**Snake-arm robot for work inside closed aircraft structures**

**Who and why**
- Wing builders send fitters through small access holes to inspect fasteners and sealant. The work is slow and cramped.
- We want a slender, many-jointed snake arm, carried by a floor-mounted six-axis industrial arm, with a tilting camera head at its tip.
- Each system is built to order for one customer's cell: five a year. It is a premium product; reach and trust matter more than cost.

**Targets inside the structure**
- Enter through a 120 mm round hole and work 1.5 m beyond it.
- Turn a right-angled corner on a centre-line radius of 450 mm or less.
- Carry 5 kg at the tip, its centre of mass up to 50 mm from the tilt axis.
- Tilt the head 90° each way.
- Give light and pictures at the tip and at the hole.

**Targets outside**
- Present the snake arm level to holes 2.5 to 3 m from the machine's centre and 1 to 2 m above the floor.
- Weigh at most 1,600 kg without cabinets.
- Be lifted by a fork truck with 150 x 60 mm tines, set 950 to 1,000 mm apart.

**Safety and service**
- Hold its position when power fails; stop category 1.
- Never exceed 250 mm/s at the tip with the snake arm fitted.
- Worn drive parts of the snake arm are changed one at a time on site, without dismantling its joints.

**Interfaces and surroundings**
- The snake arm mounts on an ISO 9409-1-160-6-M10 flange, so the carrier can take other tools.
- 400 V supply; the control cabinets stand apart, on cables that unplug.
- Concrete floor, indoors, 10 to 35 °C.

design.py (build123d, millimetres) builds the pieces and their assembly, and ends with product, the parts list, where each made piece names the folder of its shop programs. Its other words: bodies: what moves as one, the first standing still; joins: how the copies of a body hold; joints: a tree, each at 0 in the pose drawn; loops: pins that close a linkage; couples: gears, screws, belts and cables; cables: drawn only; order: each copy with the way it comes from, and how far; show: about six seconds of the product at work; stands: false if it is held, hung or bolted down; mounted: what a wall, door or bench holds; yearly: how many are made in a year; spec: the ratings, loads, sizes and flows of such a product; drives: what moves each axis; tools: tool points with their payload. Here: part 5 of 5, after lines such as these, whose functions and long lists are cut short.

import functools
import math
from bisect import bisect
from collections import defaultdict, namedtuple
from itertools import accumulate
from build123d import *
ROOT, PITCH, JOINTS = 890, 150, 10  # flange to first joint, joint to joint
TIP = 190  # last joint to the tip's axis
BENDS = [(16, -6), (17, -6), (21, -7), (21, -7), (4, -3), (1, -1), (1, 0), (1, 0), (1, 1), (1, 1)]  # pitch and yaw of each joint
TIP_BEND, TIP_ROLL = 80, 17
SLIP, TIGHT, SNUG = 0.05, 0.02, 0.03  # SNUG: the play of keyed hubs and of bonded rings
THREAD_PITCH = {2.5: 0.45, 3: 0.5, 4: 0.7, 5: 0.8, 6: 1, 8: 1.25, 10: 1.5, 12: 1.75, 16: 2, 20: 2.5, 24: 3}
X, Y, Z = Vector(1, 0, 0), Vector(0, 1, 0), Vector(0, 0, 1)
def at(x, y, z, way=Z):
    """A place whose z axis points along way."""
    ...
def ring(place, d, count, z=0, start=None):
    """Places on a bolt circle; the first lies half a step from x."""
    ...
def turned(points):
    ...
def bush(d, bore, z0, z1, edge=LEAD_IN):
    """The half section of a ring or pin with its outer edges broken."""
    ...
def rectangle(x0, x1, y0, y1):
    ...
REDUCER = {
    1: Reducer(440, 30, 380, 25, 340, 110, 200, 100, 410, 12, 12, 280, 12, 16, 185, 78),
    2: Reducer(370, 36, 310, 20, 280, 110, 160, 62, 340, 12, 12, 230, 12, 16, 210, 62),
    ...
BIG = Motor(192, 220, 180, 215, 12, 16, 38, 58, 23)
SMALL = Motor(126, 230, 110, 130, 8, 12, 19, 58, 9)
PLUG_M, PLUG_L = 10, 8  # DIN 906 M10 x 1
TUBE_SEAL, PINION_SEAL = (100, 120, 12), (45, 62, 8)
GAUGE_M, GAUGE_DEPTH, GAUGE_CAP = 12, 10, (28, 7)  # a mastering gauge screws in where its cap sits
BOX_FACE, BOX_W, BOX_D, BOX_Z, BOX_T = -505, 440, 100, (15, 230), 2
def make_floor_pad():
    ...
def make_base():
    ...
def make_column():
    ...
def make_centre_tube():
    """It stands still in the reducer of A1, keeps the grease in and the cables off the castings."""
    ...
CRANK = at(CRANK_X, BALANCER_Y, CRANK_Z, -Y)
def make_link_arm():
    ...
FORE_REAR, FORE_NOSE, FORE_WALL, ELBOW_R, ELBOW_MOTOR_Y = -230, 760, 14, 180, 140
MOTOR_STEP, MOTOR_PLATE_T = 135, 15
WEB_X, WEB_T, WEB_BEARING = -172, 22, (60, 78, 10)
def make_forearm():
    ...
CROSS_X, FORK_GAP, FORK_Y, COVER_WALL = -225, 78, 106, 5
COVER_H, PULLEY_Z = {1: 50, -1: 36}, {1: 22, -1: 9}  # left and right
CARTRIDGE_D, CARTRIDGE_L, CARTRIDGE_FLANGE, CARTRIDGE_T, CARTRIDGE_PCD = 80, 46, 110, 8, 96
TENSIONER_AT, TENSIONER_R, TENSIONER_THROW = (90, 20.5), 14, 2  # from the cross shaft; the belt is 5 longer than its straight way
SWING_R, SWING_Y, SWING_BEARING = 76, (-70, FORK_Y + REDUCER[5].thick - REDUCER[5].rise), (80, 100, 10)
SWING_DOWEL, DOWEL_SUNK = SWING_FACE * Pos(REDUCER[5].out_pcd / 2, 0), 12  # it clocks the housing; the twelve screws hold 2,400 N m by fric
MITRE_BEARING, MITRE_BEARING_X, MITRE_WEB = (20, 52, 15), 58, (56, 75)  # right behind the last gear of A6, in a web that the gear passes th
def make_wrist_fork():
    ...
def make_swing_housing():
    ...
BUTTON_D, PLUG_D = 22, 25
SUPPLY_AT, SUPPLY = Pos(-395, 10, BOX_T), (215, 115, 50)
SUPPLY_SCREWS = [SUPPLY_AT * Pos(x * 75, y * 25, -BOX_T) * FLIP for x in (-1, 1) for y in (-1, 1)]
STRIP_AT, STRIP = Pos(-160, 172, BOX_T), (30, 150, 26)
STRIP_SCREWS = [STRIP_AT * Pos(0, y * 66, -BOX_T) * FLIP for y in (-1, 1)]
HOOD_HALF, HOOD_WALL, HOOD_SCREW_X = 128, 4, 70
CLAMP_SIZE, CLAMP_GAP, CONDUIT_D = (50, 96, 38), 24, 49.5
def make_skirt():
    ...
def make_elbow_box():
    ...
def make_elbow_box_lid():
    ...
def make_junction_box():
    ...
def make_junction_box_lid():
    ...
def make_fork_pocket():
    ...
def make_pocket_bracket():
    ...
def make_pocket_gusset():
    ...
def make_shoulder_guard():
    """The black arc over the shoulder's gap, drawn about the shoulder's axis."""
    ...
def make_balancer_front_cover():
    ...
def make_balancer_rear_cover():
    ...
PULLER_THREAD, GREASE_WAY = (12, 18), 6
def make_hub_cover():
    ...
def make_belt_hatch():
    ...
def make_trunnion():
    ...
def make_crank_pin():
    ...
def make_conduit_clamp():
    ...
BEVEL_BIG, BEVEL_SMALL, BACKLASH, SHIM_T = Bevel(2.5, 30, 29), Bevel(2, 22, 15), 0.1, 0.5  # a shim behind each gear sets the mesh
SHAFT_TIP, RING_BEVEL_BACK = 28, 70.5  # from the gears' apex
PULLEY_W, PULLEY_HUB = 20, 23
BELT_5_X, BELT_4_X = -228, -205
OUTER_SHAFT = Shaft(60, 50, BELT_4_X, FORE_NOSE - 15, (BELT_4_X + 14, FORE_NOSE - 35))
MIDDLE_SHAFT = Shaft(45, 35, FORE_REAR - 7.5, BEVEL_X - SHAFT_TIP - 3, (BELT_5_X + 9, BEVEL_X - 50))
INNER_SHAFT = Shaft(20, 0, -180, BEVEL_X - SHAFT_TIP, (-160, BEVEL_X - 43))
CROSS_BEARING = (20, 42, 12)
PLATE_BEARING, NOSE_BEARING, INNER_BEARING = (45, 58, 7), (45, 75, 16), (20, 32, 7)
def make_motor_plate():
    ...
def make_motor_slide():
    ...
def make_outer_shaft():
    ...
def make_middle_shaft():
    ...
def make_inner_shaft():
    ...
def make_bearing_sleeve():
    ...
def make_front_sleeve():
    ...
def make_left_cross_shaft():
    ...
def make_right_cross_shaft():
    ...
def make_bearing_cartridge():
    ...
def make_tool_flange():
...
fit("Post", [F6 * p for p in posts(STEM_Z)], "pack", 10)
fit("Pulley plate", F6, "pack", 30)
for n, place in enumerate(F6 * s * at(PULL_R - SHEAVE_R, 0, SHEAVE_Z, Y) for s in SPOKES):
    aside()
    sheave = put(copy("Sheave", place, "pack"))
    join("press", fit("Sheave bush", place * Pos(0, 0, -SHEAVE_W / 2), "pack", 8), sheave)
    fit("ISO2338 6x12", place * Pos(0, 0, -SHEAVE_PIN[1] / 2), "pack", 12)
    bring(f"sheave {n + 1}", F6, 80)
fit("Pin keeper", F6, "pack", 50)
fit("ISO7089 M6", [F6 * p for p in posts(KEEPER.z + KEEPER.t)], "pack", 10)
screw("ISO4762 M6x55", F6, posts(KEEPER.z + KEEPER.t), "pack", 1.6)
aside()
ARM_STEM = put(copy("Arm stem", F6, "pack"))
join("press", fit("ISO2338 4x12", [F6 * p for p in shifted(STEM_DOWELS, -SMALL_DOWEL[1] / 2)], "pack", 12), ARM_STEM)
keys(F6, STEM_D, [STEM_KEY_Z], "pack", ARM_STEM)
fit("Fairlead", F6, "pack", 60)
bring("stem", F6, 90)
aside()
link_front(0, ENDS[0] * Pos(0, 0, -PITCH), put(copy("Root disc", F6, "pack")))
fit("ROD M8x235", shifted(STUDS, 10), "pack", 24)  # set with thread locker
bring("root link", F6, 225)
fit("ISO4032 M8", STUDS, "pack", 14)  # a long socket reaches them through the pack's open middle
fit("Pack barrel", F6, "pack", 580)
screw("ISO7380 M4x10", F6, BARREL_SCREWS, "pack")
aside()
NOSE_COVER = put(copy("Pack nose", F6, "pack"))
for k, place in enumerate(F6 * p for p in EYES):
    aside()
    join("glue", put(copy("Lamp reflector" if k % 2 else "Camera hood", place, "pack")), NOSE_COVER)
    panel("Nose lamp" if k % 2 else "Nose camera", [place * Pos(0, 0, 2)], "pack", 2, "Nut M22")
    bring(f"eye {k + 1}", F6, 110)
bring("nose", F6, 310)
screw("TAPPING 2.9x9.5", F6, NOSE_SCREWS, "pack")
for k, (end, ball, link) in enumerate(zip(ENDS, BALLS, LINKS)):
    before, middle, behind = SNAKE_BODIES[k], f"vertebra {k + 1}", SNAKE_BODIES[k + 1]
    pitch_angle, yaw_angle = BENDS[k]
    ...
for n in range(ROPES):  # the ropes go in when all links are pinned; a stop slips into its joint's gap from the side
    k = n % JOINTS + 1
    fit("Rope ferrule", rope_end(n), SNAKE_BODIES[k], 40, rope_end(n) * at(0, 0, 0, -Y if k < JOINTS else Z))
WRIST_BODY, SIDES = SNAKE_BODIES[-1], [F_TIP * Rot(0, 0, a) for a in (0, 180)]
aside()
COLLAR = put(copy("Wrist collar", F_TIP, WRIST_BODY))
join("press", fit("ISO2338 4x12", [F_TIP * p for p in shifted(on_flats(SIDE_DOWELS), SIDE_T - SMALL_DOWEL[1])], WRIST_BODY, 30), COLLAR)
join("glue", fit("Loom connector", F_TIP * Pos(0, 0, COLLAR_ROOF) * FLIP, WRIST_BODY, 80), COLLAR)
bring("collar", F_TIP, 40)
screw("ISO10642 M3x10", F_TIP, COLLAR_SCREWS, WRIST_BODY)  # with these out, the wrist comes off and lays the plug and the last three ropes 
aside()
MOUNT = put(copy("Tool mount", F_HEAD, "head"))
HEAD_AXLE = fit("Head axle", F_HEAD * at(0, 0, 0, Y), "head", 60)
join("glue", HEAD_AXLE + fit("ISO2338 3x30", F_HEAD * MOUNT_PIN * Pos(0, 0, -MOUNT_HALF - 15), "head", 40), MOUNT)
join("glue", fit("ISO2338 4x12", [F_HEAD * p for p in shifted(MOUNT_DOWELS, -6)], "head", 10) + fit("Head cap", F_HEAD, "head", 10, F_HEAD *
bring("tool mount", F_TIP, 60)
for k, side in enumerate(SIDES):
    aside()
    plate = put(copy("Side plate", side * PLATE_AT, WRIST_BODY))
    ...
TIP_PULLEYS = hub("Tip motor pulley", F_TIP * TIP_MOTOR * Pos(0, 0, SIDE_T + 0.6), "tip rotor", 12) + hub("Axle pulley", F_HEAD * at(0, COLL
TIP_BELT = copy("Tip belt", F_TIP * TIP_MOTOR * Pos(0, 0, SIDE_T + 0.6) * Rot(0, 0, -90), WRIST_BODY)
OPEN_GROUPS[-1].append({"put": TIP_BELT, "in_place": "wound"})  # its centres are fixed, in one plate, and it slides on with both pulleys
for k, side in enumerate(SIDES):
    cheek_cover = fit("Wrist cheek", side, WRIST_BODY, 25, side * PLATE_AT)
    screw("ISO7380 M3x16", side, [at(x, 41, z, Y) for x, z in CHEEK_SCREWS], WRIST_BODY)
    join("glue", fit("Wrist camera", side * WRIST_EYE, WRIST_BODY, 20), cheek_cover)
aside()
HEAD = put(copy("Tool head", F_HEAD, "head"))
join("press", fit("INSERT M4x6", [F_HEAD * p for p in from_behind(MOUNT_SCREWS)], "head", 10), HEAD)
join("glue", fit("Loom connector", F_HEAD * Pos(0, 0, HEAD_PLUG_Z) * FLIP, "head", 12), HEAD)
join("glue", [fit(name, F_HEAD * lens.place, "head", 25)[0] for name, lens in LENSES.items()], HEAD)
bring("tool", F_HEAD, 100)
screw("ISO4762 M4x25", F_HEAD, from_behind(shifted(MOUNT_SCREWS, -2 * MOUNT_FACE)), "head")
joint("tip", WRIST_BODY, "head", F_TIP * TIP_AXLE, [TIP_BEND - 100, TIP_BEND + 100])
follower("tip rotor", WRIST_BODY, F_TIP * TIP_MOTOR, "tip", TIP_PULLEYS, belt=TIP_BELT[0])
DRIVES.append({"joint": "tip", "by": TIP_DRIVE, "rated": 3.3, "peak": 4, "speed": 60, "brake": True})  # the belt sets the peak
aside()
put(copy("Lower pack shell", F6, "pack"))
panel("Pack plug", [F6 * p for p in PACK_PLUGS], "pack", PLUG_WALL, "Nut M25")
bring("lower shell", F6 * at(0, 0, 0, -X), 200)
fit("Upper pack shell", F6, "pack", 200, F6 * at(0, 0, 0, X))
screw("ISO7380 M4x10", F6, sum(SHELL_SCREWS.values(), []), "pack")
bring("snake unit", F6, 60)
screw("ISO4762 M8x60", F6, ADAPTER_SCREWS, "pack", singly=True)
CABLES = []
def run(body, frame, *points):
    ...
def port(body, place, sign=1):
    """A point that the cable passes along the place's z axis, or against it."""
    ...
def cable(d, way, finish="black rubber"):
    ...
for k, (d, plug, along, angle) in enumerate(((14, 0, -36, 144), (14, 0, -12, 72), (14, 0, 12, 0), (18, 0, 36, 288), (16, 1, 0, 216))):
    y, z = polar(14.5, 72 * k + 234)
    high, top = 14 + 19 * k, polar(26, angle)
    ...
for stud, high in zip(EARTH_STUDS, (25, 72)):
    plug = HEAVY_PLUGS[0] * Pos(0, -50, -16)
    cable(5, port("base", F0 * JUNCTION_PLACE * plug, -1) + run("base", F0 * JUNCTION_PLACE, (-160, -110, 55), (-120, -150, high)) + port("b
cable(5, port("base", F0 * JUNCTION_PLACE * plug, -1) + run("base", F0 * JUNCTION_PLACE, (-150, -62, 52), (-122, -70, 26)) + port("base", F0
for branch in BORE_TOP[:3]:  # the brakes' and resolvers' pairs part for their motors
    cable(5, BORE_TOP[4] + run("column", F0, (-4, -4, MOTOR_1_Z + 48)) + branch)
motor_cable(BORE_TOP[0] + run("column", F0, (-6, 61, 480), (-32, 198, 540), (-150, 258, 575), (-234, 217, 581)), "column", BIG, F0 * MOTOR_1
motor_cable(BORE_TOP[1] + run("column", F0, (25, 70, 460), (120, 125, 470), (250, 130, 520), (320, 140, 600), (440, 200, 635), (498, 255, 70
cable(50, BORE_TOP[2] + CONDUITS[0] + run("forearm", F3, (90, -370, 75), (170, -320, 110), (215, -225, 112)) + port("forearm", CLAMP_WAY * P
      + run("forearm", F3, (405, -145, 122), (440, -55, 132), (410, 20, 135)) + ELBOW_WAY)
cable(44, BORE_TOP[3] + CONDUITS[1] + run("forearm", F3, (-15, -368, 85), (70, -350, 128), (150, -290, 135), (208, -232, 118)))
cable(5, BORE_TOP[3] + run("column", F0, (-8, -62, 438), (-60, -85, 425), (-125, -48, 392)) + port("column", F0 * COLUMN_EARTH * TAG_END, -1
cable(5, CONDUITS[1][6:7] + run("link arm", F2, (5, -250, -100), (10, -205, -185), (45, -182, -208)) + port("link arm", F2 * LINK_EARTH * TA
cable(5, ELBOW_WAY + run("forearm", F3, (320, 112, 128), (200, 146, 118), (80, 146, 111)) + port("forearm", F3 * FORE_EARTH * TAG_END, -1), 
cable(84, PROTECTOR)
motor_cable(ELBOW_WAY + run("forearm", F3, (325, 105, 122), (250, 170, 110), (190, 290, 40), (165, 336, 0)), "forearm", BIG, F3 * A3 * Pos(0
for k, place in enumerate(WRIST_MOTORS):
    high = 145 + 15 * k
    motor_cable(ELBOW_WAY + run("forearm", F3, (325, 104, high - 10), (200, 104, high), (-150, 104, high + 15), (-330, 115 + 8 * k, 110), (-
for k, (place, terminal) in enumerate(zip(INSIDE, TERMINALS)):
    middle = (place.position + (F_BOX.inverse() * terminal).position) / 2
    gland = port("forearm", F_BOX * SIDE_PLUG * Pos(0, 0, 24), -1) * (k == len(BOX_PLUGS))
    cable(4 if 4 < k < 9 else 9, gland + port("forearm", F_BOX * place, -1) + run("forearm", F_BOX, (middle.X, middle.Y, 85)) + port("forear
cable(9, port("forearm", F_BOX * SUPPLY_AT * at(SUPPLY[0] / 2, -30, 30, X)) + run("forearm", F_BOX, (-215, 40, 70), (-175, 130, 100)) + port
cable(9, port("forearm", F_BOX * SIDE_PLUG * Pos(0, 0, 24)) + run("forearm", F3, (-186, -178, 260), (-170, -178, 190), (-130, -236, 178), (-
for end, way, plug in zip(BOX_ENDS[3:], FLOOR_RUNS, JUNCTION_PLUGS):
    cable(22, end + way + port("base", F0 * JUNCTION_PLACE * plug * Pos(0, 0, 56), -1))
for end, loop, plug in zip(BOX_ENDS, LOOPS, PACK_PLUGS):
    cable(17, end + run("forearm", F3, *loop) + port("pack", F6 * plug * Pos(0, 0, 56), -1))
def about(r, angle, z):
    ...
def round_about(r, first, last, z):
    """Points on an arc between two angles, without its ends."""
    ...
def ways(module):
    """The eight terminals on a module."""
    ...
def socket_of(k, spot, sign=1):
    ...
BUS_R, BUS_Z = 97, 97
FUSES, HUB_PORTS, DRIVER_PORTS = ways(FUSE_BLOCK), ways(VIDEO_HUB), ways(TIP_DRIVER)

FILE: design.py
for plug, angle, aside_by, module, toward in zip(PACK_PLUGS, (168, 192, 192), (-2, -2.3, 2.2), (BUS_BLOCKS[0], FUSE_BLOCK, BUS_BLOCKS[1]), (125, 185, 232)):
    way = port("pack", F6 * plug * Pos(0, 0, -16), -1)
    way += run("pack", F6, about(128, angle + aside_by, ADAPTER_WAY_Z), about(100, angle, ADAPTER_WAY_Z), about(62, angle, 36), about(38, (angle + toward) / 2, 65), about(50, toward, 100))
    cable(9, way + port("pack", ways(module)[1], -1))
for k, board in enumerate(BOARD_PLACES):
    side, nth = divmod((k - 1) % BOARDS, BOARDS // 2)
    start, end = 120 * (side + 1), 360 / BOARDS * (k or BOARDS) - 9
    cable(4, port("pack", ways(BUS_BLOCKS[side])[3 + nth]) + (round_about(BUS_R, start, end, BUS_Z + 4 * nth) or run("pack", F6, about(BUS_R - 8, (start + end) / 2, BUS_Z))) + socket_of(k, POWER_SOCKET, -1))
    if k != BOARDS // 2 - 1:
        cable(3, socket_of(k, CAN_SOCKETS[1]) + run("pack", F6 * board, about(141, 180 / BOARDS, 20)) + socket_of(k + 1, CAN_SOCKETS[0], -1))
    for angle, spot in zip((-12, 0, 12), MOTOR_SOCKETS):
        cable(3, socket_of(k, spot) + port("pack", F6 * board * Pos(*about(SCREW_R + 6, angle, DRIVE_PLATE.z - GEARMOTOR_L - board.position.Z))))
cable(3, port("pack", FUSES[7]) + run("pack", F6, about(92, 176, 90), about(122, 167, 94)) + socket_of(BOARDS // 2, CAN_SOCKETS[0], -1))
cable(3, socket_of(BOARDS // 2 - 1, CAN_SOCKETS[1]) + run("pack", F6, about(122, 162, 94), about(95, 166, 116), about(55, 175, 130), about(40, 250, 130), about(62, 295, 105)) + port("pack", DRIVER_PORTS[1], -1))
cable(4, port("pack", FUSES[3]) + round_about(52, 200, 300, 118) + port("pack", DRIVER_PORTS[0], -1))
cable(4, port("pack", FUSES[0]) + round_about(52, 175, 60, 118) + port("pack", HUB_PORTS[3], -1))
for eye, terminal in zip(EYES, (HUB_PORTS[0], FUSES[4], HUB_PORTS[2], FUSES[6])):
    side = F6 * Rot(eye.orientation)
    inward = [("pack", terminal.position * 0.6 + F6.position * 0.4 + Plane(F6).z_dir * 90, None)]
    cable(3, port("pack", terminal) + inward + port("pack", side * Pos(LEAD_R, 0, 210)) + port("pack", side * Pos(LEAD_R, 0, KEEPER.z + 10)) + run("pack", side, (44, -2.3, 630), (68, -3.6, 632), (EYE_R - 14, -5, 624)) + port("pack", F6 * eye * Pos(0, 0, -12)))
LOOM, LOOM_END = port("pack", F6 * Pos(0, 0, 180)), F_TIP * Pos(0, 0, COLLAR_ROOF - LOOM_PLUG[2])
for terminal in (DRIVER_PORTS[2], HUB_PORTS[1]):
    cable(4, port("pack", terminal) + LOOM)
cable(9, port("pack", FUSES[2]) + LOOM + port("pack", F6 * Pos(0, 0, ROOT_Z))
      + [p for k in range(JOINTS) for p in port(SNAKE_BODIES[k], ENDS[k] * Pos(0, 0, -DISC_HUB - 5)) + port(SNAKE_BODIES[k + 1], LINKS[k] * Pos(0, 0, DISC_HUB + 5))] + port(WRIST_BODY, LOOM_END))

# ropes
for n, spoke in enumerate(F6 * s for s in SPOKES):
    over_sheave = [spoke * Pos(PULL_R - SHEAVE_R, 0, SHEAVE_Z) * Rot(0, -a, 0) * Pos(SHEAVE_R + 0.1, 0, 0) for a in (0, LEAD_ANGLE)]
    over_fairlead = [spoke * Pos(ROPE_R + FAIRLEAD_R, 0, FAIRLEAD_Z) * Rot(0, -a, 0) * Pos(-FAIRLEAD_R, 0, 0) for a in (LEAD_ANGLE, 0)]
    way = port(f"rope {n + 1}", CARRIAGES[n] * Pos(PULL_R - SCREW_R, 0, 0)) + [q for p in over_sheave + over_fairlead for q in port("pack", p)]
    way += [q for span in rope_spans(n) for hole in span for q in port(*hole)]
    leave, enter = way[-2][1], way[-1][1]
    way[-1:-1] = [(f"vertebra {n % JOINTS + 1}", (leave + enter) / 2, (enter - leave).normalized())]  # it passes its last gimbal
    cable(ROPE_D, way + port(SNAKE_BODIES[n % JOINTS + 1], rope_end(n) * Pos(0, 0, FERRULE_L)), "stainless steel")

# tip wrist
cable(4, port(WRIST_BODY, LOOM_END * Pos(0, -4), -1) + run(WRIST_BODY, F_TIP, (0, -10, 68), (0, -15, 78)) + port(WRIST_BODY, F_TIP * Pos(0, -14, TIP_MOTOR_Z - TIP_MOTOR_D / 2)))
for k, side in enumerate(SIDES):
    x, z = LEAD_WAY
    groove = port(WRIST_BODY, side * Pos(5, 0, COLLAR_ROOF - LOOM_PLUG[2]), -1) + run(WRIST_BODY, side, (9, 0, 71), (x, 5, z - 5), (x, 15, z), (x, 29.5, z), (x, 32.8, z + 3), (x + 2, 32.5, z + 12), (19, 32.5, 104), (20, 32.5, 120), (20, 32.5, TIP - 30))
    cable(1.5, groove + run(WRIST_BODY, side, (20, 32.5, TIP), (14, 32.5, TIP + 14), (4, 33, TIP + 20), (0, 34, CHEEK_TOP - 5 - WRIST_EYE_L)))
HEAD_PLUG = F_HEAD * Pos(0, 0, HEAD_PLUG_Z)
cable(2.5, groove + run(WRIST_BODY, side, (12, 33.5, TIP - 12), (2, 35, TIP - 2)) + run("head", F_HEAD, (0, -28, 0), (0, -8, 0), (0, -1, 3)) + port("head", HEAD_PLUG * Pos(0, 0, -LOOM_PLUG[2])))
for place, _, deep in LENSES.values():
    for y, finish in ((-0.6, "red rubber"), (0.6, "black rubber")):
        cable(1, port("head", HEAD_PLUG * Pos(place.position.X / 5, y)) + port("head", F_HEAD * place * Pos(0, y, -21)) + port("head", F_HEAD * place * Pos(0, y, -deep)), finish)


def shape_of_snake(bends):
    return {f"{name} {k + 1}": to - drawn for k in range(JOINTS) for name, to, drawn in zip(("pitch", "yaw"), bends[k], BENDS[k])}


CARRIED = [(5, -2), (12, -4), (17, -6), (20, -7), (16, -6), (8, -3), (3, -1), (1, 0), (1, 0), (1, 1)]
SHOW = [
    {"move": {"A1": 30, "A2": 12, "A3": -16, "A5": -4, "tip": TIP_BEND, **shape_of_snake(CARRIED)}, "seconds": 2},
    {"move": {"A1": -10, "A2": 34, "A3": -38, "A4": 20, "A5": 10, "A6": -40, "tip": 120, **shape_of_snake([(7, 5), (13, 2), (16, -2), (18, -6), (15, -12), (9, -12), (4, -9), (1, -7), (0, -6), (0, -5)])}, "seconds": 2.2},
    {"move": {**{f"A{n}": 0 for n in range(1, 7)}, "tip": 0, **shape_of_snake(BENDS)}, "seconds": 2.5},
]

# ---------------------------------------------------------------- pieces
ORANGE, BLUE, WHITE, BLACK = "#e0780f paint", "#14214f paint", "#eeece0 paint", "#161616 paint"
MAIN_MOTOR = "AC servomotor 400 V, 25 N m, 3000 rpm, with brake and resolver"
WRIST_MOTOR = "AC servomotor 400 V, 9 N m, 3000 rpm, with brake and resolver"
GEARMOTOR = "planetary gear motor 25 mm, 24 V 38 W, 120 rpm, 2.2 N m, with brake and battery-free multi-turn absolute encoder"
TIP_GEARMOTOR = "strain wave gear motor 32 mm, 24 V 8 W, 10 rpm, 3.5 N m, with brake and absolute encoder"
BALL_SCREW = "ball screw and nut 12 x 4, thread 258 long, nut with M20 x 1 nose, 7.9 kN"
TENSIONER = "belt tension roller 28 x 18 with needle bearing, on an eccentric stud"
BALANCER = "hydropneumatic balancing cylinder with two accumulators, stroke 240, 25 kN"


def made(folder, material, finish):
    return {"folder": folder, "material": material, "finish": finish}


def bought(what, finish, grams, **more):
    return {"bought": what, "finish": finish, "grams": grams, **more}


def reducer_name(n):
    return f"cycloidal reducer {REDUCER[n].flange} across, {REDUCER[n].ratio} to 1, with main bearings and seals"


def thread(male, d, place, depth, pitch=None):
    return {"male": male, "d": d, "pitch": pitch or THREAD_PITCH[d], "from": xyz(place.position), "to": xyz((place * Pos(0, 0, -depth)).position)}


def output_threads(n):
    return [thread(False, REDUCER[n].out_m, p, output_thread(n)) for p in output_holes(n)]


def grub_thread(name, wall):
    return [thread(False, GRUBS[name].m, grub_place(name, wall), wall)]


def panel_thread(d, length):
    return [thread(True, d, Location(), length, 1.5)]


def mitre_gear(g, bore):
    return f"mitre bevel gear, module {g.module}, {g.teeth} teeth, hardened and ground, bore {bore}, keyway"


def module_threads(screws, place):
    return [thread(False, 4, place.inverse() * p * Pos(0, 0, -BOX_T), 10) for p in screws]


PIECES = {
    "Floor pad": made("floor_pad", "mild steel S235", "#4b473c paint"),
    "Column": made("column", "ductile iron", ORANGE),
    "Centre tube": made("centre_tube", "steel C45", "bright steel"),
    "Base": made("base", "ductile iron", ORANGE),
    "Skirt": made("skirt", "steel DC01", BLACK),
    "Junction box": made("junction_box", "steel DC01", "#5c5e54 paint"),
    "Junction box lid": made("junction_box_lid", "steel DC01", "#5c5e54 paint"),
    "Shoulder guard": made("shoulder_guard", "PA12", "#26262a plastic"),
    "Link arm": made("link_arm", "ductile iron", ORANGE),
    "Hub cover": made("hub_cover", "aluminium 5052-H32", ORANGE),
    "Balancer rear cover": made("balancer_rear_cover", "PA12", BLACK),
    "Balancer front cover": made("balancer_front_cover", "PA12", BLACK),
    "Trunnion": made("trunnion", "case-hardening steel 16MnCr5", "blackened steel"),
    "Crank pin": made("crank_pin", "case-hardening steel 16MnCr5", "blackened steel"),
    "Pocket bracket": made("pocket_bracket", "mild steel S235", "zinc steel"),
    "Pocket gusset": made("pocket_gusset", "mild steel S235", "zinc steel"),
    "Fork pocket": made("fork_pocket", "mild steel S235", "zinc steel"),
    "Forearm": made("forearm", "aluminium A356", ORANGE),
    "Outer shaft": made("outer_shaft", "hardened shaft steel", "bright steel"),
    "Middle shaft": made("middle_shaft", "hardened shaft steel", "bright steel"),
    "Inner shaft": made("inner_shaft", "hardened shaft steel", "bright steel"),
    "Bearing sleeve": made("bearing_sleeve", "steel C45", "bright steel"),
    "Front sleeve": made("front_sleeve", "steel C45", "bright steel"),
    "Motor plate": made("motor_plate", "aluminium 6061-T6", ORANGE),
    "Motor slide": made("motor_slide", "mild steel S235", BLACK),
    "Belt hatch": made("belt_hatch", "aluminium 5052-H32", ORANGE),
    "Wrist fork": made("wrist_fork", "ductile iron", ORANGE),
    "Swing housing": made("swing_housing", "aluminium A356", ORANGE),
    "Tool flange": made("tool_flange", "steel C45", ORANGE),
    "Bearing cartridge": made("bearing_cartridge", "aluminium 6061-T6", "aluminium"),
    "Left cross shaft": made("left_cross_shaft", "steel C45", "bright steel"),
    "Right cross shaft": made("right_cross_shaft", "steel C45", "bright steel"),
    "Left wrist cover": made("left_wrist_cover", "aluminium A356", ORANGE),
    "Right wrist cover": made("right_wrist_cover", "aluminium A356", ORANGE),
    "Conduit clamp": made("conduit_clamp", "aluminium 6061-T6", ORANGE),
    "Elbow box": made("elbow_box", "aluminium 5052-H32", "aluminium"),
    "Elbow box lid": made("elbow_box_lid", "aluminium 5052-H32", "aluminium"),
    "Pack adapter": made("pack_adapter", "aluminium 6061-T6", "aluminium"),
    "Back plate": made("back_plate", "aluminium 6061-T6", "aluminium"),
    "Servo board": made("servo_board", "FR4", "green plastic"),
    "Rear spacer": made("rear_spacer", "aluminium 6061-T6", "aluminium"),
    "Drive plate": made("drive_plate", "aluminium 6061-T6", "aluminium"),
    "Short spacer": made("short_spacer", "aluminium 6061-T6", "aluminium"),
    "Thrust plate": made("thrust_plate", "aluminium 6061-T6", "aluminium"),
    "Carriage": made("carriage", "aluminium 7075-T6", "dark grey aluminium"),
    "Long spacer": made("long_spacer", "aluminium 6061-T6", "aluminium"),
    "Front plate": made("front_plate", "aluminium 6061-T6", "aluminium"),
    "Arm stem": made("arm_stem", "aluminium 7075-T6", "aluminium"),
    "Pulley plate": made("pulley_plate", "aluminium 6061-T6", "aluminium"),
    "Sheave": made("sheave", "aluminium 7075-T6", "dark grey aluminium"),
    "Pin keeper": made("pin_keeper", "aluminium 6061-T6", "aluminium"),
    "Root disc": made("root_disc", "aluminium 7075-T6", "aluminium"),
    "Fairlead": made("fairlead", "PA12", "white plastic"),
    "Pack barrel": made("pack_barrel", "PA12", BLUE),
    "Pack nose": made("pack_nose", "PA12", BLUE),
    "Camera hood": made("eye_cup", "PA12", BLACK),
    "Lamp reflector": made("eye_cup", "PA12", WHITE),
    "Link tube": made("link_tube", "aluminium 6061-T6", WHITE),
    "Guide disc": made("guide_disc", "aluminium 7075-T6", "black aluminium"),
    "Wrist disc": made("wrist_disc", "aluminium 7075-T6", "black aluminium"),
    "Rope liner": made("rope_liner", "acetal (POM)", "black plastic") | {"set": True},
    "Vertebra": made("vertebra", "alloy steel 42CrMo4", "blackened steel"),
    "Pivot pin": made("pivot_pin", "alloy steel 42CrMo4", "blackened steel"),
    "Wrist collar": made("wrist_collar", "aluminium 6061-T6", BLUE),
    "Tool head": made("tool_head", "PA12", WHITE),
    "Tool mount": made("tool_mount", "aluminium 6061-T6", "aluminium"),
    "Head cap": made("head_cap", "PA12", WHITE),
    "Head axle": made("head_axle", "stainless steel 303", "stainless steel"),
    "Side plate": made("side_plate", "aluminium 6061-T6", "aluminium"),
    "Wrist cheek": made("wrist_cheek", "PA12", WHITE),
    "Upper pack shell": made("upper_pack_shell", "PA12", BLUE),
    "Lower pack shell": made("lower_pack_shell", "PA12", BLUE),
    "Floor anchor": bought("wedge anchor M16 with nut and washer", "zinc steel", 110),
    "A1 reducer case": bought(reducer_name(1), ORANGE, 420 * REDUCER[1].kg),
    "A1 reducer output": bought(reducer_name(1), "grey steel", 570 * REDUCER[1].kg, threads=output_threads(1)),
    "Earth terminal": bought("insulated earth eyelet for an M6 stud and 6 mm2 wire", "yellow plastic", 2),
    "Cable bush": bought("rubber cable bush for a 54 mm hole, 48 bore", "black rubber", 15, material="rubber"),
    "Edge seal": bought("edge seal of EPDM for 2 mm sheet, with a 5 mm bulb, 620 long", "black rubber", 45, material="rubber"),
    "Power connector": bought("heavy-duty connector size 24B with its coded hood, 18 contacts and earth, 690 V 40 A", "grey steel", 700),
    "Signal connector": bought("heavy-duty connector size 24B with its coded hood, 64 contacts, screened, 250 V 10 A", "grey steel", 650),
    "Tube seal": bought("rotary shaft seal 100 x 120 x 12, type A, nbr", "black rubber", 60, material="rubber"),
    "Pinion seal": bought("rotary shaft seal 45 x 62 x 8, type A, nbr", "black rubber", 18, material="rubber"),
    "Grease plug": bought("screw plug DIN 906 M10 x 1", "zinc steel", 4, threads=[thread(True, PLUG_M, Location(), PLUG_L, 1)]),
    "Plug": bought("circular connector M25 with its coded plug, 60 V 40 A, leading earth contact", "grey steel", 110, threads=panel_thread(PLUG_D, 16)),
    "Nut M25": bought("panel nut M25 x 1.5", "nickel", 8, threads=[thread(False, 25, Pos(0, 0, 5), 5, 1.5)]),
    "Main motor": bought(MAIN_MOTOR, BLACK, 900 * BIG.kg),
    "Main motor shaft": bought(MAIN_MOTOR, "bright steel", 2000),
    "A1 reducer input": bought(reducer_name(1), "bright steel", 1050, threads=grub_thread("A1 reducer input", 11)),
    "A2 reducer case": bought(reducer_name(2), ORANGE, 420 * REDUCER[2].kg, threads=[thread(False, REDUCER[2].case_m, p, REDUCER[2].thick) for p in case_holes(2)]),
    "A2 reducer output": bought(reducer_name(2), "grey steel", 570 * REDUCER[2].kg),
    "A2 reducer input": bought(reducer_name(2), "bright steel", 1780, threads=grub_thread("A2 reducer input", 11)),
    "Balancer cylinder": bought(BALANCER, BLACK, 38000, threads=[thread(False, 6, at(x * HOOD_SCREW_X, s * (HOOD_HALF - HOOD_WALL), 0, Y * s), 14) for s in (-1, 1) for x in (-1, 1)]),
    "Balancer rod": bought(BALANCER, "blackened steel", 5600),
    "Needle bearing": bought("drawn cup needle bearing HK4018-RS, 40 x 47 x 18, sealed on one side", "bright steel", 45),
    "Grease nipple": bought("grease nipple M12, DIN 71412 A, straight", "zinc steel", 10, threads=[thread(True, PULLER_THREAD[0], Location(), NIPPLE_THREAD)]),
    "A3 reducer case": bought(reducer_name(3), ORANGE, 420 * REDUCER[3].kg),
    "A3 reducer output": bought(reducer_name(3), "grey steel", 570 * REDUCER[3].kg, threads=output_threads(3) + [thread(False, PLUG_M, p, PLUG_L + 2, 1) for p in OUTPUT_PLUGS]),
    "A3 reducer input": bought(reducer_name(3), "bright steel", 2600, threads=grub_thread("A3 reducer input", 11)),
    "A4 reducer case": bought(reducer_name(4), ORANGE, 420 * REDUCER[4].kg),
    "A4 reducer output": bought(reducer_name(4), "grey steel", 570 * REDUCER[4].kg, threads=output_threads(4)),
    "A4 reducer input": bought(reducer_name(4), "bright steel", 730),
    "Shaft bearing inner ring": bought("thin section bearing 60 x 78 x 10, radial, sealed, 11.4 kN", "bright steel", 44),
    "Shaft bearing outer ring": bought("thin section bearing 60 x 78 x 10, radial, sealed, 11.4 kN", "bright steel", 66),
    "Key": bought("parallel key DIN 6885 A 6 x 6 x 18", "bright steel", 5),
    "Outer shaft pulley": bought("timing pulley HTD 5M, 54 teeth, bore 60, keyway", "grey steel", 480, threads=grub_thread("Outer shaft pulley", 12)),
    "Middle shaft pulley": bought("timing pulley HTD 5M, 54 teeth, bore 45, keyway", "grey steel", 600, threads=grub_thread("Middle shaft pulley", 19)),
    "Nose bearing inner ring": bought("ball bearing 6009-2RS, 45 x 75 x 16", "bright steel", 95),
    "Nose bearing outer ring": bought("ball bearing 6009-2RS, 45 x 75 x 16", "bright steel", 150),
    "Inner bearing inner ring": bought("ball bearing 6804-2RS, 20 x 32 x 7", "bright steel", 7),
    "Inner bearing outer ring": bought("ball bearing 6804-2RS, 20 x 32 x 7", "bright steel", 11),
    "Plate bearing inner ring": bought("ball bearing 6809-2RS, 45 x 58 x 7", "bright steel", 16),
    "Plate bearing outer ring": bought("ball bearing 6809-2RS, 45 x 58 x 7", "bright steel", 24),
    "Large shim": bought("shim ring DIN 988 45 x 55 x 0.5", "bright steel", 3),
    "Small shim": bought("shim ring DIN 988 20 x 28 x 0.5", "bright steel", 1),
    "Ring bevel gear": bought(mitre_gear(BEVEL_BIG, MIDDLE_SHAFT.d), "grey steel", 720, threads=grub_thread("Ring bevel gear", 13.5)),
    "Small bevel gear": bought(mitre_gear(BEVEL_SMALL, INNER_SHAFT.d), "grey steel", 180, threads=grub_thread("Small bevel gear", 6)),
    "Shaft coupling": bought("rigid sleeve coupling 19 / 20, keyed", "blackened steel", 340, threads=grub_thread("Shaft coupling", 6)),
    "Wrist motor": bought(WRIST_MOTOR, BLACK, 900 * SMALL.kg),
    "Wrist motor shaft": bought(WRIST_MOTOR, "bright steel", 520),
    "Motor pulley": bought("timing pulley HTD 5M, 54 teeth, bore 19, keyway", "aluminium", 330, threads=grub_thread("Motor pulley", 7.5)),
    "A4 motor belt": bought("timing belt HTD 5M, 15 wide, 810 long", "black rubber", 45, material="rubber", flexible=True),
    "A5 motor belt": bought("timing belt HTD 5M, 15 wide, 540 long", "black rubber", 30, material="rubber", flexible=True),
    "A6 reducer case": bought(reducer_name(6), ORANGE, 420 * REDUCER[6].kg),
    "A6 reducer output": bought(reducer_name(6), "grey steel", 570 * REDUCER[6].kg, threads=output_threads(6)),
    "A6 reducer input": bought(reducer_name(6), "bright steel", 670),
    "Mitre bearing inner ring": bought("ball bearing 6304-2RS, 20 x 52 x 15", "bright steel", 50),
    "Mitre bearing outer ring": bought("ball bearing 6304-2RS, 20 x 52 x 15", "bright steel", 95),
    "Swing bearing inner ring": bought("thin section bearing 80 x 100 x 10, radial, sealed, 15 kN", "bright steel", 60),
    "Swing bearing outer ring": bought("thin section bearing 80 x 100 x 10, radial, sealed, 15 kN", "bright steel", 90),
    "A5 reducer case": bought(reducer_name(5), ORANGE, 420 * REDUCER[5].kg),
    "A5 reducer output": bought(reducer_name(5), "grey steel", 570 * REDUCER[5].kg),
    "A5 reducer input": bought(reducer_name(5), "bright steel", 290),
    "Left wrist pulley": bought("timing pulley HTD 5M, 36 teeth, bore 20, keyway, long hub", "grey steel", 345, threads=grub_thread("Left wrist pulley", 17)),
    "Cross bearing inner ring": bought("ball bearing 6004-2RS, 20 x 42 x 12", "bright steel", 27),
    "Cross bearing outer ring": bought("ball bearing 6004-2RS, 20 x 42 x 12", "bright steel", 41),
    "Large bevel gear": bought(mitre_gear(BEVEL_BIG, CROSS_BEARING[0]), "grey steel", 390, threads=grub_thread("Large bevel gear", 10)),
    "Right wrist pulley": bought("timing pulley HTD 5M, 36 teeth, bore 20, keyway, short hub", "grey steel", 315, threads=grub_thread("Right wrist pulley", 17)),
    "Wrist belt": bought("timing belt HTD 5M, 15 wide, 635 long", "black rubber", 35, material="rubber", flexible=True),
    "Tensioner spacer": bought("spacer sleeve 18 x 6.4 x 13", "zinc steel", 22),
    "Tensioner roller": bought(TENSIONER, "bright steel", 50),
    "Tensioner stud": bought(TENSIONER, "zinc steel", 35),
    "Gauge cap": bought("protective screw cap M12 for a mastering gauge, head 28", "zinc steel", 35, threads=[thread(True, GAUGE_M, Location(), GAUGE_DEPTH - 2)]),
    "Clamp sleeve": bought("spacer sleeve 14 x 8.4 x 24", "zinc steel", 18),
    "Power supply": bought("enclosed DC converter 48 V to 24 V, 1600 W", "grey steel", 1600, threads=module_threads(SUPPLY_SCREWS, SUPPLY_AT)),
    "Terminal strip": bought("terminal strip with fuses, 12 ways, 76 A", "grey plastic", 160, threads=module_threads(STRIP_SCREWS, STRIP_AT)),
    "Push button": bought("industrial push button 22 mm, lit 24 V, 2 NC and 1 NO", "yellow plastic", 45, threads=panel_thread(BUTTON_D, 40)),
    "Nut M22": bought("panel nut M22 x 1.5", "nickel", 8, threads=[thread(False, 22, Pos(0, 0, 5), 5, 1.5)]),
    "Selector switch": bought("selector switch 22 mm, 2 positions, 24 V", "black plastic", 50, threads=panel_thread(BUTTON_D, 40)),
    "Pack plug": bought("circular connector M25 with its coded plug, plastic shell, 60 V 40 A, leading earth contact", "black plastic", 60, threads=panel_thread(PLUG_D, 16)),
    "Cable gland": bought("cable gland M25, clamps 9 to 17", "black plastic", 25, threads=panel_thread(PLUG_D, 16)),
    "Standoff": bought("hexagon standoff M3 x 10, male and female", "brass", 2, threads=[thread(True, 3, Location(), 6), thread(False, 3, Pos(0, 0, STANDOFF), 7)]),
    "Fuse block": bought("terminal block with fuses, 8 ways, 24 V 2 A", "grey plastic", 20),
    "Tip driver": bought("servo controller module with CAN terminator and brake output, 24 V 1 A", "black plastic", 18),
    "Video hub": bought("video switch module, 8 camera ports with supply, 24 V 1 A", "black plastic", 18),
    "Bus block": bought("distribution block 24 V 40 A, with five fuses of 7.5 A", "grey plastic", 30),
    "Gearmotor": bought(GEARMOTOR, "blackened steel", 325),
    "Gearmotor shaft": bought(GEARMOTOR, "bright steel", 8),
    "Screw coupling": bought("jaw coupling 20 x 25, clamping hubs, D bores 6 and 5, 5 N m", "aluminium", 17),
    "Thrust bearing inner ring": bought("axial angular contact bearing ZKLN0619, 6 x 19 x 12, double direction, 4.9 kN", "bright steel", 7),
    "Thrust bearing outer ring": bought("axial angular contact bearing ZKLN0619, 6 x 19 x 12, double direction, 4.9 kN", "bright steel", 13),
    "Guide rod": bought("precision linear shaft 12 x 280, hardened and ground", "bright steel", 245),
    "Guide bush": bought("composite bush 12 x 14 x 10, lined with PTFE", "grey steel", 3),
    "Rope ferrule": bought("swaged round-head stop for wire rope 3.2 mm", "stainless steel", 1.6),
    "Ball screw": bought(BALL_SCREW, "bright steel", 205, threads=[thread(True, SCREW_D, Pos(0, 0, FRONT_PLATE.z - 1), FRONT_PLATE.z - 4.5 - JOURNAL_Z, SCREW_LEAD), thread(True, 6, Pos(0, 0, THRUST_PLATE.z + 1), 8, 0.75)]),
    "Ball nut": bought(BALL_SCREW, "grey steel", 80, threads=[thread(False, SCREW_D, Pos(0, 0, NUT_L), NUT_L + NUT_NOSE, SCREW_LEAD), thread(True, NUT_THREAD, Location(), NUT_NOSE, 1)]),
    "End bush": bought("composite bush 6 x 8 x 10, lined with PTFE", "grey steel", 1.5),
    "Post": bought("aluminium round spacer M6 x 25, plain, outside 12", "aluminium", 5.5),
    "Sheave bush": bought("composite bush 6 x 8 x 6, lined with PTFE", "grey steel", 1),
    "Pivot bush": bought("flanged composite bush 12 x 14 x 12, flange 20, lined with PTFE", "grey steel", 4.9),
    "Nose camera": bought("bullet camera M22, 24 V 1 W", "black plastic", 30, threads=panel_thread(BUTTON_D, 14)),

    "Nose lamp": bought("LED spot lamp M22, 24 V 2 W", "chrome", 25, threads=panel_thread(BUTTON_D, 14)),
    "Loom connector": bought("miniature connector with its keyed plug, 16 ways, 24 V 1 A", "black plastic", 2),
    "Tool camera": bought("inspection camera 28 x 13, 24 V 1.5 W", "black plastic", 14),
    "Ring lamp": bought("LED ring lamp with close-up camera 36 x 8, 24 V 2 W", "black plastic", 12),
    "Spot lamp": bought("LED spot lamp 12 x 6, 24 V 1 W", "chrome", 2),
    "Tip bearing inner ring": bought("ball bearing 6801-2RS, 12 x 21 x 5", "bright steel", 2),
    "Tip bearing outer ring": bought("ball bearing 6801-2RS, 12 x 21 x 5", "bright steel", 4),
    "Lead sleeve": bought("rubber cable sleeve 6 x 4 x 5", "black rubber", 0.1, material="rubber"),
    "Tip motor": bought(TIP_GEARMOTOR, "blackened steel", 185, threads=[thread(False, 3, p, 7) for p in ring(Location(), TIP_MOTOR_PCD, 2, start=0)]),
    "Tip motor shaft": bought(TIP_GEARMOTOR, "bright steel", 7),
    "Tip motor pulley": bought("timing pulley AT3, 30 teeth, D bore 6", "aluminium", 14, threads=grub_thread("Tip motor pulley", 11)),
    "Axle pulley": bought("timing pulley AT3, 30 teeth, D bore 12", "aluminium", 12, threads=grub_thread("Axle pulley", 8)),
    "Tip belt": bought("timing belt AT3 with steel cords, 7.5 wide, 252 long", "black rubber", 5, material="rubber", flexible=True),
    "Wrist camera": bought("miniature camera 8 x 9, 24 V 0.5 W", "black plastic", 1),
}
PIECES["Back plate"]["threads"] = [thread(False, 8, p, BACK_PLATE.t - SPIGOT_L - 0.5) for p in ties(BACK_PLATE.z + BACK_PLATE.t - SPIGOT_L - 0.5)]
PIECES |= {name: {"bought": name} for name in PLACES if name not in PIECES}


def copies(name, shape):
    return [place * shape for place in PLACES[name]]


if __name__ == "__main__":
    assembly = Compound(children=[
        *copies("Floor pad", make_floor_pad()),  # Floor pad
        *copies("Floor anchor", make_anchor()),  # Floor anchor
        *copies("Column", make_column()),  # Column
        *copies("Tube seal", make_shaft_seal(*TUBE_SEAL)),  # Tube seal
        *copies("Grease plug", make_screw("ISO4026", PLUG_M, PLUG_L)),  # Grease plug
        *copies("A1 reducer case", make_reducer_case(1)),  # A1 reducer case
        *copies("A1 reducer output", make_reducer_output(1)),  # A1 reducer output
        *copies("ORING 374x4", make_o_ring(374, 4)),  # ORING 374x4
        *copies("Centre tube", make_centre_tube()),  # Centre tube
        *copies("ISO4762 M12x50", make_screw("ISO4762", 12, 50)),  # ISO4762 M12x50
        *copies("Base", make_base()),  # Base
        *copies("Skirt", make_skirt()),  # Skirt
        *copies("ISO7380 M6x12", make_screw("ISO7380", 6, 12)),  # ISO7380 M6x12
        *copies("Junction box", make_junction_box()),  # Junction box
        *copies("CLINCH M4", make_clinch_nut()),  # CLINCH M4
        *copies("STUD M6x16", make_ring(6, 0, 16)),  # STUD M6x16
        *copies("Earth terminal", make_earth_eyelet()),  # Earth terminal
        *copies("ISO4762 M6x10", make_screw("ISO4762", 6, 10)),  # ISO4762 M6x10
        *copies("ISO7040 M6", make_lock_nut(6, 10, 5.2, 7)),  # ISO7040 M6
        *copies("Edge seal", make_edge_seal()),  # Edge seal
        *copies("ISO4762 M8x16", make_screw("ISO4762", 8, 16)),  # ISO4762 M8x16
        *copies("Cable bush", make_cable_bush()),  # Cable bush
        *copies("Junction box lid", make_junction_box_lid()),  # Junction box lid
        *copies("Power connector", make_heavy_plug()),  # Power connector
        *copies("Signal connector", make_heavy_plug()),  # Signal connector
        *copies("Plug", make_panel_part(PLUG_D, 34, 56, 16)),  # Plug
        *copies("Nut M25", make_nut(25, 30, 5)),  # Nut M25
        *copies("ISO7380 M4x8", make_screw("ISO7380", 4, 8)),  # ISO7380 M4x8
        *copies("ISO4762 M16x55", make_screw("ISO4762", 16, 55)),  # ISO4762 M16x55
        *copies("ISO7089 M24", make_ring(44, 25, 4)),  # ISO7089 M24
        *copies("ISO4017 M24x70", make_screw("ISO4017", 24, 70)),  # ISO4017 M24x70
        *copies("Main motor", make_motor_case(BIG)),  # Main motor
        *copies("Main motor shaft", make_motor_shaft(BIG)),  # Main motor shaft
        *copies("ORING 183x2", make_o_ring(183, 2)),  # ORING 183x2
        *copies("A1 reducer input", make_reducer_input(1)),  # A1 reducer input
        *copies("ISO4026 M8x10", make_screw("ISO4026", 8, 10)),  # ISO4026 M8x10
        *copies("ISO4026 M5x6", make_screw("ISO4026", 5, 6)),  # ISO4026 M5x6
        *copies("ISO4762 M12x30", make_screw("ISO4762", 12, 30)),  # ISO4762 M12x30
        *copies("ISO4762 M12x35", make_screw("ISO4762", 12, 35)),  # ISO4762 M12x35
        *copies("A2 reducer case", make_reducer_case(2)),  # A2 reducer case
        *copies("A2 reducer output", make_reducer_output(2)),  # A2 reducer output
        *copies("ORING 304x4", make_o_ring(304, 4)),  # ORING 304x4
        *copies("ISO4762 M16x110", make_screw("ISO4762", 16, 110)),  # ISO4762 M16x110
        *copies("ISO4762 M12x70", make_screw("ISO4762", 12, 70)),  # ISO4762 M12x70
        *copies("A2 reducer input", make_reducer_input(2)),  # A2 reducer input
        *copies("Shoulder guard", make_shoulder_guard()),  # Shoulder guard
        *copies("ISO4762 M8x30", make_screw("ISO4762", 8, 30)),  # ISO4762 M8x30
        *copies("Link arm", make_link_arm()),  # Link arm
        *copies("Hub cover", make_hub_cover()),  # Hub cover
        *copies("Balancer cylinder", make_balancer_cylinder()),  # Balancer cylinder
        *copies("Balancer rod", make_balancer_rod()),  # Balancer rod
        *copies("Balancer rear cover", make_balancer_rear_cover()),  # Balancer rear cover
        *copies("Balancer front cover", make_balancer_front_cover()),  # Balancer front cover
        *copies("Trunnion", make_trunnion()),  # Trunnion
        *copies("ISO4762 M8x20", make_screw("ISO4762", 8, 20)),  # ISO4762 M8x20
        *copies("Crank pin", make_crank_pin()),  # Crank pin
        *copies("Needle bearing", make_needle_bearing()),  # Needle bearing
        *copies("Grease nipple", make_grease_nipple()),  # Grease nipple
        *copies("Pocket bracket", make_pocket_bracket()),  # Pocket bracket
        *copies("Pocket gusset", make_pocket_gusset()),  # Pocket gusset
        *copies("Fork pocket", make_fork_pocket()),  # Fork pocket
        *copies("ISO4017 M16x30", make_screw("ISO4017", 16, 30)),  # ISO4017 M16x30
        *copies("Forearm", make_forearm()),  # Forearm
        *copies("Pinion seal", make_shaft_seal(*PINION_SEAL)),  # Pinion seal
        *copies("A3 reducer case", make_reducer_case(3)),  # A3 reducer case
        *copies("A3 reducer output", make_reducer_output(3)),  # A3 reducer output
        *copies("ORING 264x4", make_o_ring(264, 4)),  # ORING 264x4
        *copies("A3 reducer input", make_reducer_input(3)),  # A3 reducer input
        *copies("A4 reducer case", make_reducer_case(4)),  # A4 reducer case
        *copies("A4 reducer output", make_reducer_output(4)),  # A4 reducer output
        *copies("A4 reducer input", make_reducer_input(4)),  # A4 reducer input
        *copies("Outer shaft", make_outer_shaft()),  # Outer shaft
        *copies("Shaft bearing inner ring", make_inner_ring(WEB_BEARING, -SNUG)),  # Shaft bearing inner ring
        *copies("Shaft bearing outer ring", make_outer_ring(WEB_BEARING, -SNUG)),  # Shaft bearing outer ring
        *copies("Key", make_key()),  # Key
        *copies("Outer shaft pulley", make_pulley("Outer shaft pulley", 54, OUTER_SHAFT.d, 66, WEB_X - BELT_4_X - PULLEY_W)),  # Outer shaft pulley
        *copies("Middle shaft", make_middle_shaft()),  # Middle shaft
        *copies("Middle shaft pulley", make_pulley("Middle shaft pulley", 54, MIDDLE_SHAFT.d, 50, BELT_5_X - FORE_REAR)),  # Middle shaft pulley
        *copies("Nose bearing inner ring", make_inner_ring(NOSE_BEARING, -SNUG)),  # Nose bearing inner ring
        *copies("Nose bearing outer ring", make_outer_ring(NOSE_BEARING, -SNUG)),  # Nose bearing outer ring
        *copies("Large shim", make_ring(55, MIDDLE_SHAFT.d + 2 * SLIP, SHIM_T)),  # Large shim
        *copies("Ring bevel gear", make_bevel("Ring bevel gear", BEVEL_BIG, MIDDLE_SHAFT.d, 72, RING_BEVEL_BACK)),  # Ring bevel gear
        *copies("ISO4026 M8x12", make_screw("ISO4026", 8, 12)),  # ISO4026 M8x12
        *copies("Inner shaft", make_inner_shaft()),  # Inner shaft
        *copies("Bearing sleeve", make_bearing_sleeve()),  # Bearing sleeve
        *copies("Front sleeve", make_front_sleeve()),  # Front sleeve
        *copies("ORING 32x2", make_o_ring(32, 2)),  # ORING 32x2
        *copies("Inner bearing inner ring", make_inner_ring(INNER_BEARING, -SNUG)),  # Inner bearing inner ring
        *copies("Inner bearing outer ring", make_outer_ring(INNER_BEARING, -SNUG)),  # Inner bearing outer ring
        *copies("Small shim", make_ring(28, INNER_SHAFT.d + 2 * SLIP, SHIM_T)),  # Small shim
        *copies("Small bevel gear", make_bevel("Small bevel gear", BEVEL_SMALL, 20, 32, BEVEL_BACK)),  # Small bevel gear
        *copies("Shaft coupling", make_shaft_coupling()),  # Shaft coupling
        *copies("Plate bearing inner ring", make_inner_ring(PLATE_BEARING, -SNUG)),  # Plate bearing inner ring
        *copies("Plate bearing outer ring", make_outer_ring(PLATE_BEARING, -SNUG)),  # Plate bearing outer ring
        *copies("Motor plate", make_motor_plate()),  # Motor plate
        *copies("Wrist motor", make_motor_case(SMALL)),  # Wrist motor
        *copies("Wrist motor shaft", make_motor_shaft(SMALL)),  # Wrist motor shaft
        *copies("ISO4762 M8x25", make_screw("ISO4762", 8, 25)),  # ISO4762 M8x25
        *copies("Motor slide", make_motor_slide()),  # Motor slide
        *copies("Motor pulley", make_pulley("Motor pulley", 54, SMALL.shaft, 34, PULLEY_HUB)),  # Motor pulley
        *copies("ISO7089 M8", make_ring(16, 8.4, 1.6)),  # ISO7089 M8
        *copies("A4 motor belt", make_belt(54, 2 * MOTOR_STEP)),  # A4 motor belt
        *copies("A5 motor belt", make_belt(54, MOTOR_STEP)),  # A5 motor belt
        *copies("Belt hatch", make_belt_hatch()),  # Belt hatch
        *copies("Wrist fork", make_wrist_fork()),  # Wrist fork
        *copies("ISO4762 M10x40", make_screw("ISO4762", 10, 40)),  # ISO4762 M10x40
        *copies("Swing housing", make_swing_housing()),  # Swing housing
        *copies("A6 reducer case", make_reducer_case(6)),  # A6 reducer case
        *copies("A6 reducer output", make_reducer_output(6)),  # A6 reducer output
        *copies("A6 reducer input", make_reducer_input(6)),  # A6 reducer input
        *copies("Mitre bearing inner ring", make_inner_ring(MITRE_BEARING, -SNUG)),  # Mitre bearing inner ring
        *copies("Mitre bearing outer ring", make_outer_ring(MITRE_BEARING, -SNUG)),  # Mitre bearing outer ring
        *copies("Tool flange", make_tool_flange()),  # Tool flange
        *copies("Swing bearing inner ring", make_inner_ring(SWING_BEARING, -SNUG)),  # Swing bearing inner ring
        *copies("Swing bearing outer ring", make_outer_ring(SWING_BEARING, -SNUG)),  # Swing bearing outer ring
        *copies("A5 reducer case", make_reducer_case(5)),  # A5 reducer case
        *copies("A5 reducer output", make_reducer_output(5)),  # A5 reducer output
        *copies("A5 reducer input", make_reducer_input(5)),  # A5 reducer input
        *copies("ISO2338 8x24", make_ring(8 + TIGHT, 0, 2 * DOWEL_SUNK)),  # ISO2338 8x24
        *copies("ISO4762 M10x70", make_screw("ISO4762", 10, 70)),  # ISO4762 M10x70
        *copies("Left wrist pulley", make_pulley("Left wrist pulley", 36, 20, 32, PULLEY_Z[1] - CARTRIDGE_T)),  # Left wrist pulley
        *copies("Bearing cartridge", make_bearing_cartridge()),  # Bearing cartridge
        *copies("Cross bearing inner ring", make_inner_ring(CROSS_BEARING)),  # Cross bearing inner ring
        *copies("Cross bearing outer ring", make_outer_ring(CROSS_BEARING)),  # Cross bearing outer ring
        *copies("Left cross shaft", make_left_cross_shaft()),  # Left cross shaft
        *copies("Large bevel gear", make_bevel("Large bevel gear", BEVEL_BIG, 20, 40, BEVEL_BACK)),  # Large bevel gear
        *copies("ISO4762 M6x18", make_screw("ISO4762", 6, 18)),  # ISO4762 M6x18
        *copies("Right cross shaft", make_right_cross_shaft()),  # Right cross shaft
        *copies("Right wrist pulley", make_pulley("Right wrist pulley", 36, 20, 32, PULLEY_Z[-1] - CARTRIDGE_T)),  # Right wrist pulley
        *copies("Wrist belt", make_belt(36, -CROSS_X, TENSIONER_R)),  # Wrist belt
        *copies("Tensioner spacer", make_ring(18, 6.4, PULLEY_Z[1] - PULLEY_Z[-1])),  # Tensioner spacer
        *copies("Tensioner roller", turned(bush(2 * TENSIONER_R, STUD_D + SLIP, *ROLLER_Z))),  # Tensioner roller
        *copies("Tensioner stud", make_tensioner_stud()),  # Tensioner stud
        *copies("ISO4762 M6x45", make_screw("ISO4762", 6, 45)),  # ISO4762 M6x45
        *copies("Left wrist cover", make_left_wrist_cover()),  # Left wrist cover
        *copies("ISO4762 M5x55", make_screw("ISO4762", 5, 55)),  # ISO4762 M5x55
        *copies("ISO4762 M6x30", make_screw("ISO4762", 6, 30)),  # ISO4762 M6x30
        *copies("Right wrist cover", make_right_wrist_cover()),  # Right wrist cover
        *copies("ISO4762 M5x40", make_screw("ISO4762", 5, 40)),  # ISO4762 M5x40
        *copies("Conduit clamp", make_conduit_clamp()),  # Conduit clamp
        *copies("Clamp sleeve", make_ring(14, 8.4, CLAMP_GAP)),  # Clamp sleeve
        *copies("Gauge cap", make_gauge_cap()),  # Gauge cap
        *copies("RIVET 4x2", make_rivet()),  # RIVET 4x2
        *copies("ISO4762 M8x12", make_screw("ISO4762", 8, 12)),  # ISO4762 M8x12
        *copies("ISO4762 M8x120", make_screw("ISO4762", 8, 120)),  # ISO4762 M8x120
        *copies("Elbow box", make_elbow_box()),  # Elbow box
        *copies("Power supply", make_module(SUPPLY, SUPPLY_SCREWS, SUPPLY_AT)),  # Power supply
        *copies("Terminal strip", make_module(STRIP, STRIP_SCREWS, STRIP_AT)),  # Terminal strip
        *copies("Push button", make_panel_part(BUTTON_D, 30, 14, 40)),  # Push button
        *copies("Nut M22", make_nut(22, 27, 5)),  # Nut M22
        *copies("Selector switch", make_selector()),  # Selector switch
        *copies("Elbow box lid", make_elbow_box_lid()),  # Elbow box lid
        *copies("Cable gland", make_gland()),  # Cable gland
        *copies("Pack plug", make_panel_part(PLUG_D, 34, 56, 16)),  # Pack plug
        *copies("Pack adapter", make_pack_adapter()),  # Pack adapter
        *copies("ISO4762 M10x30", make_screw("ISO4762", 10, 30)),  # ISO4762 M10x30
        *copies("ISO2338 10x24", make_ring(10 + TIGHT, 0, 24)),  # ISO2338 10x24
        *copies("Back plate", make_back_plate()),  # Back plate
        *copies("Standoff", make_standoff()),  # Standoff

        *copies("Servo board", make_servo_board()),  # Servo board
        *copies("ISO4762 M3x6", make_screw("ISO4762", 3, 6)),  # ISO4762 M3x6
        *copies("Fuse block", make_block(MODULE, MODULE_SCREW_Y)),  # Fuse block
        *copies("Tip driver", make_block(MODULE, MODULE_SCREW_Y)),  # Tip driver
        *copies("Video hub", make_block(MODULE, MODULE_SCREW_Y)),  # Video hub
        *copies("Bus block", make_block(MODULE, MODULE_SCREW_Y)),  # Bus block
        *copies("ISO4762 M3x20", make_screw("ISO4762", 3, 20)),  # ISO4762 M3x20
        *copies("ROD M8x255", make_screw("ROD", 8, 255)),  # ROD M8x255
        *copies("Rear spacer", make_rear_spacer()),  # Rear spacer
        *copies("Drive plate", make_drive_plate()),  # Drive plate
        *copies("Gearmotor", make_gearmotor()),  # Gearmotor
        *copies("Gearmotor shaft", make_gearmotor_shaft(18)),  # Gearmotor shaft
        *copies("ISO4762 M3x8", make_screw("ISO4762", 3, 8)),  # ISO4762 M3x8
        *copies("Screw coupling", make_screw_coupling()),  # Screw coupling
        *copies("Short spacer", make_short_spacer()),  # Short spacer
        *copies("Thrust plate", make_thrust_plate()),  # Thrust plate
        *copies("Thrust bearing inner ring", make_inner_ring(THRUST_BEARING)),  # Thrust bearing inner ring
        *copies("Thrust bearing outer ring", make_outer_ring(THRUST_BEARING, -SNUG)),  # Thrust bearing outer ring
        *copies("Guide rod", make_guide_rod()),  # Guide rod
        *copies("Carriage", make_carriage()),  # Carriage
        *copies("Guide bush", make_ring(GUIDE_BUSH[1] + 4 * TIGHT, ROD_D + SNUG, GUIDE_BUSH[2])),  # Guide bush
        *copies("Rope ferrule", make_rope_ferrule()),  # Rope ferrule
        *copies("Ball screw", make_ball_screw()),  # Ball screw
        *copies("Ball nut", make_ball_nut()),  # Ball nut
        *copies("ISO4035 M6x0.75", make_nut(6, 10, 3)),  # ISO4035 M6x0.75
        *copies("Long spacer", make_long_spacer()),  # Long spacer
        *copies("Front plate", make_front_plate()),  # Front plate
        *copies("End bush", make_liner(*END_BUSH)),  # End bush
        *copies("Arm stem", make_arm_stem()),  # Arm stem
        *copies("ISO10642 M8x25", make_screw("ISO10642", 8, 25)),  # ISO10642 M8x25
        *copies("Post", make_ring(POST_D, POST_M + 0.4, POST_L)),  # Post
        *copies("Pulley plate", make_pulley_plate()),  # Pulley plate
        *copies("Sheave", make_sheave()),  # Sheave
        *copies("Sheave bush", make_liner(SHEAVE_PIN[0], SHEAVE_BUSH, SHEAVE_W)),  # Sheave bush
        *copies("ISO2338 6x12", turned(bush(SHEAVE_PIN[0], 0, 0, SHEAVE_PIN[1]))),  # ISO2338 6x12
        *copies("ISO2338 4x12", make_ring(SMALL_DOWEL[0], 0, SMALL_DOWEL[1])),  # ISO2338 4x12
        *copies("Pin keeper", make_pin_keeper()),  # Pin keeper
        *copies("ISO7089 M6", make_ring(12, 6.4, 1.6)),  # ISO7089 M6
        *copies("ISO4762 M6x55", make_screw("ISO4762", 6, 55)),  # ISO4762 M6x55
        *copies("Root disc", make_root_disc()),  # Root disc
        *copies("Fairlead", make_fairlead()),  # Fairlead
        *copies("ROD M8x235", make_screw("ROD", 8, 235)),  # ROD M8x235
        *copies("ISO4032 M8", make_nut(8, 13, 6.8)),  # ISO4032 M8
        *copies("Pack barrel", make_pack_barrel()),  # Pack barrel
        *copies("ISO7380 M4x10", make_screw("ISO7380", 4, 10)),  # ISO7380 M4x10
        *copies("Pack nose", make_pack_nose()),  # Pack nose
        *copies("Camera hood", make_eye_cup()),  # Camera hood
        *copies("Nose camera", make_panel_part(BUTTON_D, 28, 12, 14)),  # Nose camera
        *copies("Lamp reflector", make_eye_cup()),  # Lamp reflector
        *copies("Nose lamp", make_panel_part(BUTTON_D, 28, 12, 14)),  # Nose lamp
        *copies("TAPPING 2.9x9.5", make_screw("TAPPING", 2.9, 9.5)),  # TAPPING 2.9x9.5
        *copies("Link tube", make_link_tube()),  # Link tube
        *copies("Guide disc", make_guide_disc()),  # Guide disc
        *copies("Pivot bush", make_pivot_bush()),  # Pivot bush
        *copies("Rope liner", make_rope_liner()),  # Rope liner
        *copies("Vertebra", make_vertebra()),  # Vertebra
        *copies("Pivot pin", make_pivot_pin()),  # Pivot pin
        *copies("ISO4026 M3x4", make_screw("ISO4026", 3, LOCK_L)),  # ISO4026 M3x4
        *copies("Wrist disc", make_wrist_disc()),  # Wrist disc
        *copies("Wrist collar", make_wrist_collar()),  # Wrist collar
        *copies("Loom connector", make_block(LOOM_PLUG)),  # Loom connector
        *copies("Tool mount", make_tool_mount()),  # Tool mount
        *copies("Head axle", make_head_axle()),  # Head axle
        *copies("ISO2338 3x30", make_ring(3, 0, 30)),  # ISO2338 3x30
        *copies("Head cap", make_head_cap()),  # Head cap
        *copies("Tool head", make_tool_head()),  # Tool head
        *copies("INSERT M4x6", turned(rectangle(2, 2.5, -6, 0))),  # INSERT M4x6
        *copies("ISO4762 M4x25", make_screw("ISO4762", 4, 25)),  # ISO4762 M4x25
        *copies("Tool camera", make_lens(*LENSES["Tool camera"][1:])),  # Tool camera
        *copies("Ring lamp", make_lens(*LENSES["Ring lamp"][1:])),  # Ring lamp
        *copies("Spot lamp", make_lens(*LENSES["Spot lamp"][1:])),  # Spot lamp
        *copies("Side plate", make_side_plate()),  # Side plate
        *copies("Tip bearing inner ring", make_inner_ring(TIP_BEARING)),  # Tip bearing inner ring
        *copies("Tip bearing outer ring", make_outer_ring(TIP_BEARING, -SNUG)),  # Tip bearing outer ring
        *copies("Lead sleeve", make_ring(6.08, 4, SIDE_T)),  # Lead sleeve
        *copies("Tip motor", make_tip_motor()),  # Tip motor
        *copies("Tip motor shaft", make_gearmotor_shaft(14.5)),  # Tip motor shaft
        *copies("ISO10642 M3x10", make_screw("ISO10642", 3, 10)),  # ISO10642 M3x10
        *copies("ISO7380 M4x14", make_screw("ISO7380", 4, 14)),  # ISO7380 M4x14
        *copies("Tip motor pulley", make_pulley("Tip motor pulley", 30, 6, 0, 0, 3, 9)),  # Tip motor pulley
        *copies("ISO4026 M3x6", make_screw("ISO4026", 3, 6)),  # ISO4026 M3x6
        *copies("Axle pulley", make_pulley("Axle pulley", 30, 12, 0, 0, 3, 9)),  # Axle pulley
        *copies("Tip belt", make_belt(30, TIP - TIP_MOTOR_Z, 0, 3, 7.5, 9)),  # Tip belt
        *copies("Wrist cheek", make_wrist_cheek()),  # Wrist cheek
        *copies("ISO7380 M3x16", make_screw("ISO7380", 3, 16)),  # ISO7380 M3x16
        *copies("Wrist camera", make_lens(WRIST_EYE_D, WRIST_EYE_L)),  # Wrist camera
        *copies("Upper pack shell", make_upper_pack_shell()),  # Upper pack shell
        *copies("Lower pack shell", make_lower_pack_shell()),  # Lower pack shell
        *copies("ISO4762 M8x60", make_screw("ISO4762", 8, 60)),  # ISO4762 M8x60
    ])

product = {
    "name": "Snake-arm robot on a six-axis carrier",
    "yearly": 5,
    "pieces": PIECES,
    "bodies": BODIES,
    "joins": JOINS,
    "joints": JOINT_LIST,
    "loops": [{"between": ["balancer rod", "link arm"], "at": xyz((F2 * CRANK).position), "axis": way_of(F2 * CRANK)}],
    "couples": COUPLES,
    "drives": DRIVES,
    "tools": [{"on": "Tool head-1", "at": xyz((F_HEAD * Pos(0, 0, HEAD_SIZE[0])).position), "payload_kg": 5}],
    "cables": CABLES,
    "order": OPEN_GROUPS[0],
    "stands": False,
    "mounted": PADS + ANCHORS,
    "show": SHOW,
    "spec": {"grams": 1385000, "volts": 400},
}
